Builders of small machine tools need a fixed end support for a ball screw: a block that holds the driven end of the screw, takes thrust both ways and lets it turn without end play. It must arrive ready to run. The fitter only passes the screw through, secures it and aligns the block, using ordinary spanners and hex keys, and sets no preload. The screw's thread has no slot and must survive repeated removal.

The support works in coolant mist and chips at 5 to 40 °C, behind guards where nobody can regrease it. Worn parts must be replaceable on a bench from general trade stock.

It fits the common BK 20 mounting pattern. Distances along the screw start at the screw's shoulder.

| Item | Target or limit |
|---|---|
| Yearly volume | 3,000 |
| Thrust, either way | at least 6.5 kN |
| Radial load at the bearings | at least 0.8 kN |
| Speed | 2,500 rpm |
| Axial stiffness | at least 120 N/µm |
| Running torque | at most 0.2 N m |
| Life at 1.2 kN mean thrust, 1,000 rpm | 8,000 h |
| Bed mounting | four M8 bolts from above, 70 across, rows at 8 and 27 mm |
| Wall mounting instead | four M6 bolts along the screw, 70 across, level with the axis and 22 mm below |
| Screw axis | 34 mm above the bed, 44 mm from a side stop, both ±0.05 |
| Screw end | journal 20 h6, then M20 × 1 starting at 41 mm at the latest and ending at 53 mm |
| Room | 100 mm wide, 68 mm high; nothing behind the shoulder or beyond 53 mm |
| Mass | at most 1.4 kg |

**Design reasoning**

**What the loads and the 53 mm ask for**

I design for 7.5 kN of thrust, 1 kN radial and 3,000 rpm, which leaves margin over the brief. Thrust acts 34 mm above the bed, so it also tips the block: 7,500 × 0.034 = 255 N m.

The hard limit is length. Seals, bearings and a nut must all fit within 53 mm. The journal sets the bearing bore at 20. From the screw's shoulder I stack a collar (8), two bearings (24), a second collar (8) and a nut (11): 51 mm.

**Choosing the bearings and who sets the preload**

| Choice | Option | Result |
|---|---|---|
| Bearing size | two 7204, 47 × 14 | stack grows to 55 mm: too long |
| | two 7004, 42 × 12 | 51 mm: chosen |
| Arrangement | back to back | stiff in tilt, but the fitter's nut would close the preload |
| | face to face | the cover closes the preload at the factory: chosen |
| Holding the outer rings | cover plate hard on the housing | pair width varies by 0.5 mm, so narrow pairs stay loose |
| | threaded ring | needs a thread larger than 42 in a 5 mm wall, and its own lock |
| | spigot with shims | takes up any pair: chosen |
| Locking the nut | second nut | no room: only 2 mm is left |
| | tab washer | the screw has no slot |
| | brass-tipped set screws | no added length, soft on the thread: chosen |

Face to face costs tilt stiffness. With 30° contact on a 31 mm ball circle, the lines of force meet the axis only 31 × tan 30° − 12 = 6 mm apart; back to back they would be 30 mm apart. The screw must therefore be held straight by its other supports.

The pair is ground for 300 N of preload, reached when the outer rings touch. I estimate 140 N/µm and 0.1 N m of drag.

**Clamping the rings without clamping the plate**

The bearing seat is 27 deep. A 24 mm pair, a 0.5 shim and a 2.65 spigot add up to 27.15, so the spigot bears first and 0.15 stays open under the plate. Pairs down to 23.5 wide get shims up to 1 mm. Flange sealant fills the gap.

Thrust toward the front pulls on this cover. Four M5 screws at 5 N m give 5 / (0.2 × 0.005) = 5 kN each, 20 kN in all. I estimate that at least 11 kN remains after friction scatter and settling.

The housing threads begin 9 mm deep. That gives each screw 11.7 mm of free length, and 5 kN stretches it 5,000 × 11.7 / (205,000 × 14.2) = 0.020 mm. With threads from the surface the free length would be 2.7 mm and the stretch 0.005 mm, which settling could use up.

Thrust toward the rear goes into the housing's shoulder. Its contact ring, 35 to 40.8 in diameter, has 345 mm². Clamp and thrust together give 27,500 / 345 = 80 MPa.

**Clamping the screw**

The screw's shoulder, both collars, the inner rings and the nut form one turning stack. At 50 N m the nut clamps with about 50 / (0.2 × 0.020) = 12.5 kN, more than the thrust, so the stack stays closed.

The nut's first 2 mm are unthreaded, because the screw's thread may begin 1 mm beyond the collar, or 1.5 mm with the narrowest pair. The nut also enters the cover by 3 mm. In front of the cover it would end beyond 54 mm. Its corners are cut to 35 and turn in a 36 opening, with 0.5 all round.

The M4 set screws sit in two corners, where the wall is 7.5 mm. Through a flat it would be 5 mm, and a 6 mm screw would stick out.

**Keeping chips out and grease in**

Nitrile lip seals, 25 × 35 × 5 with dust lips, run on the hardened collars, so sealing does not depend on the finish of the machine's journal. Lip speed is π × 0.025 × 50 = 3.9 m/s. The unit holds about 2 g of lithium grease for life.

**A block around the bolt patterns**

The housing is 88 × 60 × 35. Its centre, 52 wide, leaves 5 mm over the bearing seat. The shoulders drop to 50 mm, which saves 36 × 10 × 35 mm³, about 0.1 kg. Counterbores 8.5 deep sink the M8 heads.

The M6 wall holes cross the M8 foot holes, so only one mounting can be used at a time. On a wall, the upper pair lies level with the thrust and carries it when it pulls the block off the wall: 3.75 kN a bolt.

Steel keeps the seat's fit when warm. Aluminium would open it by 42 × 11×10⁻⁶ × 30 = 0.014 mm for 30 K.

**Pieces and how they are made at 3,000 a year**

| Piece | Material | Process | What it asks of the shape |
|---|---|---|---|
| Housing | steel C45 | milled from bar, datum faces ground, nickel plated | both seats and the shoulder reachable from the front; steps open to an end mill |
| Cover | 42CrMo4, bought tempered | milled from 50 square bar, then turned, nickel plated | spigot, its face and seal seat in one chucking |
| Lock nut | 42CrMo4, bought tempered | milled from 30 square bar, then turned, nickel plated | thread and pressing face in one chucking |
| Collars (2, and 2 spare) | steel C45 | turned from tube, hardened, ground, blackened | both ends alike |

A cast housing would still need its base, sides, ends, bores and holes cut, so bar is the simpler start. Plating is masked at fits, pressing faces and threads.

Bought: a matched P5 pair of 7004 bearings, two seals, DIN 988 shims, four M5 × 20 screws of class 12.9, and two M4 × 6 set screws with brass tips.

**Assembly**

1. Press the rear seal into the housing and the front seal into the cover.
2. Grease the bearings and push them in, face to face.
3. Gauge their depth, pick shims, fit the cover with sealant and tighten crosswise.
4. Check drag and end play, then push in the collars. Pack a spare pair with the block.
5. On the machine, pass the screw through, tighten the nut and lock both set screws.

**Check against the brief**

One point holds up the release: the collars, until the buyer has answered.

| Target | Verdict |
|---|---|
| 3,000 a year | processes chosen for it; not costed |
| Thrust 6.5 kN | to be tested; the cover joint is the weaker way |
| Radial 0.8 kN | to be tested; designed for 1 kN at the bearings |
| 2,500 rpm | to be tested for heat; designed for 3,000 |
| Stiffness 120 N/µm | to be tested; estimate 140 |
| No end play | to be tested on every unit; preload 300 N |
| Torque 0.2 N m | to be tested; estimate 0.1 |
| 8,000 h | to be tested; with a 12.7 kN rating and the preload added to the thrust, (12.7 / 1.5)³ = 607 million turns, 10,100 h |
| Bed and wall patterns | met: 9 mm holes 70 across at 8 and 27 mm; 6.6 mm holes 70 across, level with the axis and 22 mm below |
| Axis ±0.05 | met: seat within 0.02, plus about 0.012 of bearing play |
| Screw end | met: nut thread lies from 42 to 51 mm, or from 41.5 with the narrowest pair |
| Room | met: 88 wide, 60 high, 0 to 51 mm |
| Mass 1.4 kg | met: 1.15 kg |
| No preload set by the fitter, ordinary tools | met: 30 mm spanner, hex keys |
| Thread survives removal | to be tested |
| Coolant mist, chips, 5 to 40 °C, no regreasing | to be tested; masked faces and blackened collars resist rust least |
| Parts from trade stock | missed for the collars, whose tracks can wear; met for bearings, seals, shims and screws. Changing them on a bench is still to be tried; a new bearing pair needs its shims picked afresh. A spare pair of collars is packed with every support. Question to the buyer: will that do instead? |

**Trade-offs I accept**

- The cover has only 2.55 mm under its screw heads. I estimate 260 MPa in the plate and 370 MPa in the counterbore corners, above the yield of normalised C45, about 305 MPa in 50 mm bar. The cover is therefore cut from 42CrMo4 bought tempered, like the nut: it yields at about 650 MPa, but costs more to buy and to machine. This comes first in testing.
- Tightening bends the cover's corners in by an estimated 0.07 mm, so the gap must be shimmed to 0.15 ±0.05 on every unit.
- Foot bolts of class 12.9 at 40 N m clamp with 4 × 25 kN. At a friction of 0.15 the block slips at 15 kN, only twice the design thrust. An axis that works near that thrust needs a stop on its bed.
- A belt pulley hung beyond the nut would tilt the pair, which is soft that way.

design.py (build123d, millimetres) builds the pieces and their assembly, and ends with product, the parts list, where each made piece names the folder of its shop programs. Its other words: bodies: what moves as one, the first standing still; joins: how the copies of a body hold; joints: a tree, each at 0 in the pose drawn; after: joints that move first; stops: copies that meet at the end of a range; order: each copy with the way it comes from, and how far; show: about six seconds of the product at work; stands: false if it is held, hung or bolted down; mounted: what a wall, door or bench holds; comes_out: pulls right out; hosted: borne by the machine named in part_of; part_of: the larger machine; carries: the load of its use; yearly: how many are made in a year; spec: the ratings, loads, sizes and flows of such a product; turn: leaves its place by turning; fills: oil, gas, sand, potting or vacuum in a vessel, not drawn; tolerances: datums, sizes and fits that matter, by piece.

FILE: design.py
"""Fixed end support for a ball screw, block form, size BK 20."""
from math import radians, tan

from build123d import *


# In most pieces z runs along the screw, from the rear (ball track) to the front (nut), and y is up.

# Housing
WIDTH, HEIGHT, LENGTH = 88, 60, 35
AXIS_HEIGHT = 34  # BK 20 base to axis
SHOULDER_HEIGHT, CENTRE_WIDTH = 50, 52
CHAMFER, EDGE = 1, 0.5  # the block's edges; all smaller edges
HOLES_ACROSS, FOOT_PITCH, FOOT_HOLE = 70, 19, 9  # BK 20 base, M8 bolts
FOOT_CBORE, FOOT_CBORE_DEPTH = 14, 8.5
WALL_HOLE, WALL_PITCH = 6.6, 22
WALL_EDGE = 0.2  # leaves the bolt heads their seat

# Bearings: 7004 to ISO 15, on the 20 h6 journal of screw end 20
JOURNAL, BEARING_OD, BEARING_WIDTH = 20, 42, 12
THREAD_END = 53  # screw end 20, from its shoulder
BEARING_CORNER, BALL, BALLS, BALL_CIRCLE = 0.6, 6.35, 13, 31

# Collars and seals
COLLAR_OD, COLLAR_LENGTH = 25, 8  # the seal track
COLLAR_LEAD_IN = 0.5  # at both ends; a collar enters its seal from the air side
MOUTH = 0.3  # chamfer at close fits
SEAL_OD, SEAL_WIDTH = 35, 5  # radial lip seal 25 x 35 x 5 in an H8 seat
LEAD_IN, LEAD_ANGLE = 1, 30  # at the mouths of the seal seats
SEAL_DEPTH = 1.5  # of the rear seal, +-0.3: its dust lip runs 1.3 from the track's end

# Cover
COVER_SQUARE, COVER_CORNERS, COVER_PROUD = 50, 63, 8
COVER_GAP = 0.15  # shimmed to +-0.05, so that the spigot clamps the outer rings; filled with flange sealant
SHIM_BORE, SHIM_OD, SHIM = 30, 41.8, 0.5  # DIN 988, 42 d12 outside; a pack of 0.5 to 1, for pairs 24 to 23.5 wide
SPIGOT_D = BEARING_OD - 0.025  # upper limit of 42 f7: centres the cover in the bearing seat
OPENING, OPENING_DEPTH = 36, 3.5  # room for the nut, which enters the cover
SCREW_CIRCLE = 52
SCREW_D, SCREW_PITCH, SCREW_LENGTH = 5, 0.8, 20  # ISO 4762 M5 x 20, class 12.9
SCREW_HEAD, SCREW_KEY = 8.5, 4
SCREW_HOLE, SCREW_CBORE, SCREW_CBORE_DEPTH = 5.5, 9, 5.3
FREE_DEPTH = 9  # the threads begin this deep in the housing, so that the screws have length to stretch
TAP_DEPTH, TAP_DRILL_DEPTH = 20, 23

# Lock nut: ISO fine thread M20 x 1, class 4H, for screw end 20
NUT_FLATS, NUT_CORNERS, NUT_LENGTH, NUT_PITCH = 30, 35, 11, 1
BOSS_D, BOSS_LENGTH = 29, 2  # presses on the front collar
RELIEF = 2  # unthreaded, for a screw whose thread begins as late as 41 from its shoulder
SET_D, SET_PITCH, SET_CSINK, SET_FROM_FACE = 4, 0.7, 4.3, 4
SET_ANGLES, NUT_TURN = (45, 135), 45  # turned so, these are the top corner and the left one
SET_LENGTH, SET_KEY, SET_SOCKET = 6, 2, 2.5  # M4 x 6 with a brass tip, sunk in each radial hole
TIP_D, TIP_OUT, TIP_IN, TIP_EDGE = 1.9, 0.9, 1, 0.15  # fast in its set screw; spares the screw's thread
TIP_BITE = 0.35  # how far a tip can bed into that thread

# The stack, measured from the housing's rear face
SHOULDER_Z = COLLAR_LENGTH
PAIR_Z = SHOULDER_Z + 2 * BEARING_WIDTH
SPIGOT_Z = PAIR_Z + SHIM
NUT_Z = PAIR_Z + COLLAR_LENGTH
COVER_LENGTH = LENGTH + COVER_PROUD - SPIGOT_Z
SPIGOT_LENGTH = LENGTH + COVER_GAP - SPIGOT_Z
LEAD_SLOPE = tan(radians(LEAD_ANGLE))
COVER_LEAD_IN = (OPENING - SEAL_OD) / 2 / LEAD_SLOPE
SCREW_Z = SPIGOT_Z + COVER_LENGTH - SCREW_CBORE_DEPTH
SET_Z = NUT_LENGTH - SET_FROM_FACE

FOOT_HOLES = [(x * HOLES_ACROSS / 2, (LENGTH + z * FOOT_PITCH) / 2) for x, z in ((-1, -1), (-1, 1), (1, 1), (1, -1))]
WALL_HOLES = [(x * HOLES_ACROSS / 2, y * WALL_PITCH) for x, y in ((-1, 0), (-1, -1), (1, -1), (1, 0))]
SCREW_HOLES = [tuple(p.position)[:2] for p in PolarLocations(SCREW_CIRCLE / 2, 4, 45)]
UPWARD = (Align.CENTER, Align.CENTER, Align.MIN)


def radial(angle, radius):
    """A plane across one of the nut's radial holes, looking outward."""
    way = Vector(1, 0, 0).rotate(Axis.Z, angle)
    return Plane(way * radius + Vector(0, 0, SET_Z), x_dir=(0, 0, 1), z_dir=way)


def make_housing():
    with BuildPart() as housing:
        with BuildSketch():
            with Locations((0, -AXIS_HEIGHT)):
                Rectangle(WIDTH, SHOULDER_HEIGHT, align=(Align.CENTER, Align.MIN))
                Rectangle(CENTRE_WIDTH, HEIGHT, align=(Align.CENTER, Align.MIN))
        extrude(amount=LENGTH)
        chamfer([edge for edge in housing.edges() if not edge.is_interior], CHAMFER)
        with BuildSketch(Plane.XZ):  # seal seat, shoulder and bearing seat
            Polygon((0, 0), (SEAL_OD / 2 + LEAD_IN * LEAD_SLOPE, 0), (SEAL_OD / 2, LEAD_IN), (SEAL_OD / 2, SHOULDER_Z),
                    (BEARING_OD / 2, SHOULDER_Z), (BEARING_OD / 2, LENGTH - MOUTH), (BEARING_OD / 2 + MOUTH, LENGTH),
                    (0, LENGTH), align=None)
        revolve(axis=Axis.Z, mode=Mode.SUBTRACT)
        with Locations(*[Location((x, SHOULDER_HEIGHT - AXIS_HEIGHT, z), (-90, 0, 0)) for x, z in FOOT_HOLES]):
            CounterBoreHole(FOOT_HOLE / 2, FOOT_CBORE / 2, FOOT_CBORE_DEPTH)
        with Locations(*[Location((x, -AXIS_HEIGHT, z), (90, 0, 0)) for x, z in FOOT_HOLES]):
            CounterSinkHole(FOOT_HOLE / 2, FOOT_HOLE / 2 + EDGE, counter_sink_angle=90)
        with Locations(*[Location((x, y, z), (turn, 0, 0)) for x, y in WALL_HOLES for z, turn in ((0, 180), (LENGTH, 0))]):
            CounterSinkHole(WALL_HOLE / 2, WALL_HOLE / 2 + WALL_EDGE, counter_sink_angle=90)
        with Locations(*[(x, y, LENGTH) for x, y in SCREW_HOLES]):
            CounterBoreHole(SCREW_D / 2, SCREW_HOLE / 2, FREE_DEPTH, TAP_DEPTH)
            Hole((SCREW_D - SCREW_PITCH) / 2, TAP_DRILL_DEPTH)
    return housing.part


def make_cover():
    with BuildPart() as cover:
        with BuildSketch(Plane.XY.offset(SPIGOT_LENGTH)):
            Rectangle(COVER_SQUARE, COVER_SQUARE)
            Circle(COVER_CORNERS / 2, mode=Mode.INTERSECT)
        extrude(amount=COVER_LENGTH - SPIGOT_LENGTH)
        chamfer(cover.edges().filter_by(Plane.XY), EDGE)
        Cylinder(SPIGOT_D / 2, SPIGOT_LENGTH, align=UPWARD)
        chamfer(cover.edges().group_by(Axis.Z)[0], MOUTH)
        step = COVER_LENGTH - OPENING_DEPTH
        with BuildSketch(Plane.XZ):  # seal seat, its lead-in and the nut's opening
            Polygon((0, 0), (SEAL_OD / 2 + EDGE, 0), (SEAL_OD / 2, EDGE), (SEAL_OD / 2, step - COVER_LEAD_IN), (OPENING / 2, step),
                    (OPENING / 2, COVER_LENGTH - EDGE), (OPENING / 2 + EDGE, COVER_LENGTH), (0, COVER_LENGTH), align=None)
        revolve(axis=Axis.Z, mode=Mode.SUBTRACT)
        with Locations(*[(x, y, COVER_LENGTH) for x, y in SCREW_HOLES]):
            CounterBoreHole(SCREW_HOLE / 2, SCREW_CBORE / 2, SCREW_CBORE_DEPTH)
    return cover.part


def make_lock_nut():
    with BuildPart() as nut:
        with BuildSketch(Plane.XY.offset(BOSS_LENGTH)):
            Rectangle(NUT_FLATS, NUT_FLATS)
            Circle(NUT_CORNERS / 2, mode=Mode.INTERSECT)
        extrude(amount=NUT_LENGTH - BOSS_LENGTH)
        chamfer(nut.edges().group_by(Axis.Z)[-1], EDGE)
        Cylinder(BOSS_D / 2, BOSS_LENGTH, align=UPWARD)
        chamfer(nut.edges().group_by(Axis.Z)[0], EDGE)
        with BuildSketch(Plane.XZ):  # relief and thread
            Polygon((0, 0), (JOURNAL / 2 + MOUTH, 0), (JOURNAL / 2 + MOUTH, RELIEF - MOUTH), (JOURNAL / 2, RELIEF),
                    (JOURNAL / 2, NUT_LENGTH - MOUTH), (JOURNAL / 2 + MOUTH, NUT_LENGTH), (0, NUT_LENGTH), align=None)
        revolve(axis=Axis.Z, mode=Mode.SUBTRACT)
        with Locations(*[radial(angle, NUT_CORNERS / 2) for angle in SET_ANGLES]):
            CounterSinkHole(SET_D / 2, SET_CSINK / 2, NUT_CORNERS / 2, 90)
    return nut.part


def make_collar():
    with BuildPart() as collar:
        Cylinder(COLLAR_OD / 2, COLLAR_LENGTH, align=UPWARD)
        chamfer(collar.edges().filter_by(GeomType.CIRCLE), COLLAR_LEAD_IN, COLLAR_LEAD_IN * LEAD_SLOPE,
                reference=collar.faces().filter_by(GeomType.CYLINDER)[0])
        Hole(JOURNAL / 2)
        chamfer(collar.edges().filter_by(GeomType.CIRCLE).group_by(SortBy.RADIUS)[0], MOUTH)
    return collar.part


def make_shim():
    with BuildPart() as shim:
        Cylinder(SHIM_OD / 2, SHIM, align=UPWARD)
        Hole(SHIM_BORE / 2)
    return shim.part


def make_outer_ring():
    """The thick face, which takes the thrust, lies on z = 0."""
    high, low = BALL_CIRCLE / 2 + 0.25 * BALL, BALL_CIRCLE / 2 + 0.47 * BALL
    with BuildPart() as ring:
        with BuildSketch(Plane.XZ):
            Polygon((high, 0), (BEARING_OD / 2, 0), (BEARING_OD / 2, BEARING_WIDTH), (low, BEARING_WIDTH),
                    (low, BEARING_WIDTH / 2), (high, BEARING_WIDTH / 2), align=None)
            with Locations((BALL_CIRCLE / 2, BEARING_WIDTH / 2)):
                Circle(0.51 * BALL, mode=Mode.SUBTRACT)  # raceway
        revolve(axis=Axis.Z)
        chamfer(ring.edges().filter_by(GeomType.CIRCLE).group_by(SortBy.RADIUS)[-1], BEARING_CORNER)
    return ring.part


def make_inner_ring():
    """With its balls and cage."""
    with BuildPart() as ring:
        Cylinder(BALL_CIRCLE / 2 - 0.3 * BALL, BEARING_WIDTH, align=UPWARD)
        Hole(JOURNAL / 2)
        chamfer(ring.edges().filter_by(GeomType.CIRCLE).group_by(SortBy.RADIUS)[0], BEARING_CORNER)
        with BuildSketch(Plane.XZ):
            with Locations((BALL_CIRCLE / 2, BEARING_WIDTH / 2)):
                Rectangle(0.24 * BALL, 0.8 * BEARING_WIDTH)
        revolve(axis=Axis.Z)
        with Locations((0, 0, BEARING_WIDTH / 2)):
            with PolarLocations(BALL_CIRCLE / 2, BALLS):
                Sphere(BALL / 2)
    return ring.part


def make_seal():
    """The air side lies on z = 0; the lips are drawn as they sit on the collar."""
    room = (SEAL_OD - COLLAR_OD) / 2
    case = [(0.93, 0), (1, 0.1), (1, 0.9), (0.93, 1), (0.76, 1), (0.72, 0.95), (0.72, 0.28)]
    lip = [(0.3, 0.28), (0.25, 0.42), (0.3, 0.56), (0.3, 0.76), (0.36, 0.8), (0.36, 0.88), (0.3, 0.95), (0.23, 0.95),
           (0, 0.72), (0.2, 0.28)]
    dust_lip = [(0.2, 0.2), (0, 0.12), (0, 0.06), (0.22, 0)]
    with BuildPart() as seal:
        with BuildSketch(Plane.XZ):
            Polygon(*[(COLLAR_OD / 2 + r * room, z * SEAL_WIDTH) for r, z in case + lip + dust_lip], align=None)
            with Locations((COLLAR_OD / 2 + 0.34 * room, 0.66 * SEAL_WIDTH)):
                Circle(0.07 * SEAL_WIDTH)  # garter spring
        revolve(axis=Axis.Z)
    return seal.part


def make_cover_screw():
    with BuildPart() as screw:
        Cylinder(SCREW_HEAD / 2, SCREW_D, align=UPWARD)
        with Locations((0, 0, -SCREW_LENGTH)):
            Cylinder(SCREW_D / 2, SCREW_LENGTH, align=UPWARD)
        chamfer(screw.edges().group_by(Axis.Z)[0] + screw.edges().group_by(Axis.Z)[-1], EDGE)
        with BuildSketch(Plane.XY.offset(SCREW_D)):
            RegularPolygon(SCREW_KEY / 2, 6, major_radius=False)
        extrude(amount=-SCREW_D / 2, mode=Mode.SUBTRACT)
    return screw.part


def make_set_screw():
    """The end of its tip lies on z = 0."""
    with BuildPart() as screw:
        with Locations((0, 0, TIP_OUT)):
            Cylinder(SET_D / 2, SET_LENGTH - TIP_OUT, align=UPWARD)
        chamfer(screw.edges().filter_by(GeomType.CIRCLE), EDGE)
        Cylinder(TIP_D / 2, TIP_OUT + TIP_IN, align=UPWARD, mode=Mode.SUBTRACT)
        with BuildSketch(Plane.XY.offset(SET_LENGTH)):
            RegularPolygon(SET_KEY / 2, 6, major_radius=False)
        extrude(amount=-SET_SOCKET, mode=Mode.SUBTRACT)
    return screw.part


def make_set_screw_tip():
    with BuildPart() as tip:
        Cylinder(TIP_D / 2, TIP_OUT + TIP_IN, align=UPWARD)
        chamfer(tip.edges().group_by(Axis.Z)[0], TIP_EDGE)
    return tip.part


def on_axis(z, flipped=False):
    """A place on the screw's axis, z in front of the housing's rear face."""
    return Location((0, -z, AXIS_HEIGHT), (-90 if flipped else 90, 0, 0))


if __name__ == "__main__":
    collar, seal = make_collar(), make_seal()
    outer_ring, inner_ring = make_outer_ring(), make_inner_ring()
    cover_screw, set_screw, tip = make_cover_screw(), make_set_screw(), make_set_screw_tip()
    bearing_places = [on_axis(SHOULDER_Z), on_axis(PAIR_Z, flipped=True)]  # face to face
    nut_place = on_axis(NUT_Z) * Rot(0, 0, NUT_TURN)
    set_places = [nut_place * radial(angle, JOURNAL / 2).location for angle in SET_ANGLES]
    assembly = Compound(children=[
        on_axis(0) * make_housing(),  # Housing-1
        on_axis(SPIGOT_Z) * make_cover(),  # Cover-1
        *[on_axis(SCREW_Z) * Pos(x, y) * cover_screw for x, y in SCREW_HOLES],  # Cover screw, thread lock
        *[place * outer_ring for place in bearing_places],  # Bearing outer ring
        *[place * inner_ring for place in bearing_places],  # Bearing inner ring
        on_axis(PAIR_Z) * make_shim(),  # Shim ring-1
        on_axis(SEAL_DEPTH) * seal,  # Shaft seal-1
        on_axis(SPIGOT_Z + SEAL_WIDTH, flipped=True) * seal,  # Shaft seal-2
        *[on_axis(z) * collar for z in (0, PAIR_Z)],  # Collar
        nut_place * make_lock_nut(),  # Lock nut-1
        *[place * set_screw for place in set_places],  # Set screw
        *[place * tip for place in set_places],  # Set screw tip
    ])

FRONT, REAR, UP, LEFT = [0, -1, 0], [0, 1, 0], [0, 0, 1], [-1, 0, 0]
PRELOAD = 300  # N, ground into the pair: it is reached when the outer rings touch
BEARING = f"angular contact bearing 7004, 20 x 42 x 12, 30 deg, P5, matched face to face, medium preload {PRELOAD} N"
SET_SCREW = "set screw with brass tip M4 x 6, socket 2"
WAYS = {1: UP, 2: LEFT}  # of the two set screws
SET_OUT = 360 * round(SET_LENGTH / SET_PITCH + 1)  # degrees until a set screw is out
THRUST, RADIAL = 7500, 1000  # permissible loads in N
LAND = (SEAL_OD + BEARING_OD) / 4  # where shoulder and spigot bear on the outer rings
COLLAR_LAND = (JOURNAL + COLLAR_OD) / 4  # where the collars bear on the inner rings and the nut
SET_CENTRE = [0, -NUT_Z - SET_Z, AXIS_HEIGHT]

product = {
    "name": "Ball screw fixed end support BK20",
    "yearly": 3000,
    "part_of": "ball screw axis of a machine tool",
    "stands": False,
    "mounted": ["Housing-1"],
    "pieces": {
        "Housing": {"folder": "housing", "material": "steel C45", "finish": "nickel"},
        # The bars of cover and nut are sold tempered to 30 HRC
        "Cover": {"folder": "cover", "material": "alloy steel 42CrMo4", "finish": "nickel"},
        # 50 N m: 12.5 kN on collars and inner rings
        "Lock nut": {"folder": "lock_nut", "material": "alloy steel 42CrMo4", "finish": "nickel"},
        # Two are fitted; a spare pair, not drawn here, is packed with every support
        "Collar": {"folder": "collar", "material": "steel C45", "finish": "blackened steel"},
        "Bearing outer ring": {"bought": BEARING, "material": "bearing steel 100Cr6", "finish": "ground steel", "grams": 32},
        "Bearing inner ring": {"bought": BEARING, "material": "bearing steel 100Cr6", "finish": "ground steel", "grams": 36},
        # The seal has a steel case and garter spring in its rubber, and is about 0.25 larger than its seat
        "Shaft seal": {"bought": "rotary shaft seal 25 x 35 x 5, type AS, nbr", "material": "rubber NBR", "finish": "black rubber", "grams": 5},
        "Shim ring": {"bought": "shim ring 30 x 42 x 0.5, steel, DIN 988", "material": "steel strip, cold rolled", "finish": "steel", "grams": 2.6},
        # 5 N m, crosswise: 20 kN on the outer rings, and 11 kN at the least after scatter and settling
        "Cover screw, thread lock": {"bought": "ISO4762 M5x20"},
        "Set screw": {"bought": SET_SCREW, "material": "steel, 45H", "finish": "black steel", "grams": 0.3,  # 0.45 N m: 570 N on its tip
                      "threads": [{"male": True, "d": SET_D, "pitch": SET_PITCH, "from": [0, 0, TIP_OUT], "to": [0, 0, SET_LENGTH]}]},
        "Set screw tip": {"bought": SET_SCREW, "material": "brass", "finish": "brass", "grams": 0.05},
    },
    "bodies": {
        "frame": ["Housing-1"],
        "spindle": ["Bearing inner ring-2", "Collar-2"],
        "rear ring": ["Bearing inner ring-1"],
        "rear collar": ["Collar-1"],
        "nut": ["Lock nut-1"],
        **{f"set screw {n}": [f"Set screw-{n}", f"Set screw tip-{n}"] for n in WAYS},
    },
    "joins": [["Shaft seal-1", "Housing-1", "press"], ["Shaft seal-2", "Cover-1", "press"],
              *[[f"Set screw tip-{n}", f"Set screw-{n}", "press"] for n in WAYS]],  # as bought
    "joints": [
        {"name": "turn", "type": "hinge", "on": "frame", "moves": "spindle", "at": [0, -PAIR_Z, AXIS_HEIGHT], "axis": FRONT},
        {"name": "rear turn", "type": "hinge", "on": "frame", "moves": "rear ring", "at": [0, -SHOULDER_Z, AXIS_HEIGHT], "axis": FRONT},
        {"name": "collar", "type": "slide", "on": "rear ring", "moves": "rear collar", "at": [0, -COLLAR_LENGTH / 2, AXIS_HEIGHT], "axis": REAR,
         "range": [0, COLLAR_LENGTH], "hosted": True, "comes_out": True},
        # The nut is kept set by both brass tips, pressed into the machine's thread: 4 N m of friction
        {"name": "unscrew", "type": "screw", "on": "spindle", "moves": "nut", "at": [0, -NUT_Z - BOSS_LENGTH, AXIS_HEIGHT], "axis": FRONT,
         "pitch": NUT_PITCH, "range": [0, 360 * (THREAD_END - NUT_Z) / NUT_PITCH], "hosted": True, "comes_out": True,
         "after": {f"slacken {n}": 360 for n in WAYS}},
        # Inward, the set screws stop on the machine's thread
        *[{"name": f"slacken {n}", "type": "screw", "on": "nut", "moves": f"set screw {n}", "at": SET_CENTRE, "axis": way,
           "pitch": SET_PITCH, "range": [-360 * TIP_BITE / SET_PITCH, SET_OUT], "comes_out": True} for n, way in WAYS.items()],
    ],
    "stops": [{"joint": "unscrew", "at": 0, "between": ["Lock nut-1", "Collar-2"]},
              {"joint": "collar", "at": 0, "between": ["Collar-1", "Bearing inner ring-1"]}],
    "order": [
        {"put": ["Housing-1"]},
        {"put": ["Shaft seal-1"], "from": REAR, "travel": 10},  # by a stepped drift, which stops on the rear face
        *[{"put": [f"Bearing outer ring-{n}", f"Bearing inner ring-{n}"], "from": FRONT, "travel": 25 + 5 * n} for n in (1, 2)],
        # The pair's depth in its seat is gauged, and shims are picked in steps of 0.1 to give the gap under the plate
        {"put": ["Shim ring-1"], "from": FRONT, "travel": 40},
        # The cover stands on its spigot, and the seal is pressed down to the table: flush with the spigot's face
        {"group": "cover", "steps": [{"put": ["Cover-1"]}, {"put": ["Shaft seal-2"], "from": FRONT, "travel": 12}]},
        {"put": ["@cover"], "from": FRONT, "travel": 45},
        {"put": [f"Cover screw, thread lock-{n}" for n in (1, 2, 3, 4)], "from": FRONT, "travel": 65},
        {"put": ["Collar-1"], "from": REAR, "travel": 22},
        {"put": ["Collar-2"], "from": FRONT, "travel": 70},
        # On the machine its screw goes in from the rear at this point, and the nut is screwed onto it
        {"put": ["Lock nut-1"], "from": FRONT, "travel": 78},
        *[{"put": [f"Set screw-{n}", f"Set screw tip-{n}"], "from": way, "travel": 20} for n, way in WAYS.items()],
    ],
    "carries": [{"on": ["Collar-1"], "newtons": THRUST, "way": FRONT}],  # thrust acts one way at a time
    "spec": {
        "size": [WIDTH, NUT_Z + NUT_LENGTH, HEIGHT],
        "grams": 1150,
        "rpm": 3000,
        "preload_newtons": PRELOAD, "axial_newtons_per_um": 140, "drag_newton_metres": 0.1,
        "mates": [["Housing-1", "BK 20"], ["Lock nut-1", "M20x1"]],
        "loads": [{"on": "Collar-1", "newtons": THRUST, "way": FRONT}, {"on": "Lock nut-1", "newtons": THRUST, "way": REAR},
                  {"on": "Bearing inner ring-2", "newtons": RADIAL, "way": UP}],
    },
    "fills": [{"in": "Housing-1", "of": "lithium grease No. 2", "litres": 0.002}],  # in the bearings and between the lips
    # Sizes hold after plating. A run-out is taken about the piece's seat, spigot, bore or thread, cut in the same holding
    "tolerances": {
        "Housing": {"general": "ISO 2768-mK",
                    "datums": [[0, -AXIS_HEIGHT, LENGTH / 2], [WIDTH / 2, -WALL_PITCH / 2, LENGTH / 2], [0, -WALL_PITCH - 5, LENGTH]],
                    "features": [{"at": [0, BEARING_OD / 2, LENGTH / 2], "size": "H6", "position": 0.04, "ra": 0.8},
                                 {"at": [0, SEAL_OD / 2, SHOULDER_Z / 2], "size": "H8", "position": 0.05},
                                 {"at": [0, LAND, SHOULDER_Z], "place": 0.02, "runout": 0.005},
                                 {"at": [0, -WALL_PITCH - 5, 0], "place": 0.1}]},
        "Cover": {"general": "ISO 2768-mK", "datums": [[0, LAND, 0], [0, SPIGOT_D / 2, SPIGOT_LENGTH / 2]],
                  "features": [{"at": [0, SPIGOT_D / 2, SPIGOT_LENGTH / 2], "size": "h7"},  # 42 f7
                               {"at": [0, SEAL_OD / 2, SPIGOT_LENGTH], "size": "H8", "position": 0.03},
                               {"at": [0, OPENING / 2, COVER_LENGTH - OPENING_DEPTH / 2], "size": "H11", "position": 0.1},
                               {"at": [0, (SPIGOT_D + COVER_SQUARE) / 4, SPIGOT_LENGTH], "place": 0.02}]},
        "Collar": {"general": "ISO 2768-mK", "datums": [[0, COLLAR_LAND, COLLAR_LENGTH], [0, COLLAR_OD / 2, COLLAR_LENGTH / 2]],
                   "features": [{"at": [0, JOURNAL / 2, COLLAR_LENGTH / 2], "size": "H7", "position": 0.02},
                                {"at": [0, COLLAR_OD / 2, COLLAR_LENGTH / 2], "size": "h8", "ra": 0.4},
                                {"at": [0, COLLAR_LAND, 0], "place": 0.01, "parallel": 0.003}]},
        "Lock nut": {"general": "ISO 2768-mK", "datums": [[0, COLLAR_LAND, 0], [0, -JOURNAL / 2, SET_Z]],  # face; M20 x 1, 4H
                     "features": [{"at": [0, COLLAR_LAND, 0], "place": 0.02, "runout": 0.005, "ra": 0.8},
                                  {"at": [0, 0, SET_Z], "d": NUT_CORNERS, "size": "h11", "position": 0.1}]},
    },
    "show": [
        *[{"move": {"turn": angle, "rear turn": angle}, "seconds": 1.75, "steady": True} for angle in (540, 0)],
        {"move": {f"slacken {n}": 720 for n in WAYS}, "seconds": 0.5},
        *[{"move": {"unscrew": angle}, "seconds": 1} for angle in (720, 0)],
        {"move": {f"slacken {n}": 0 for n in WAYS}, "seconds": 0.5},
    ],
}
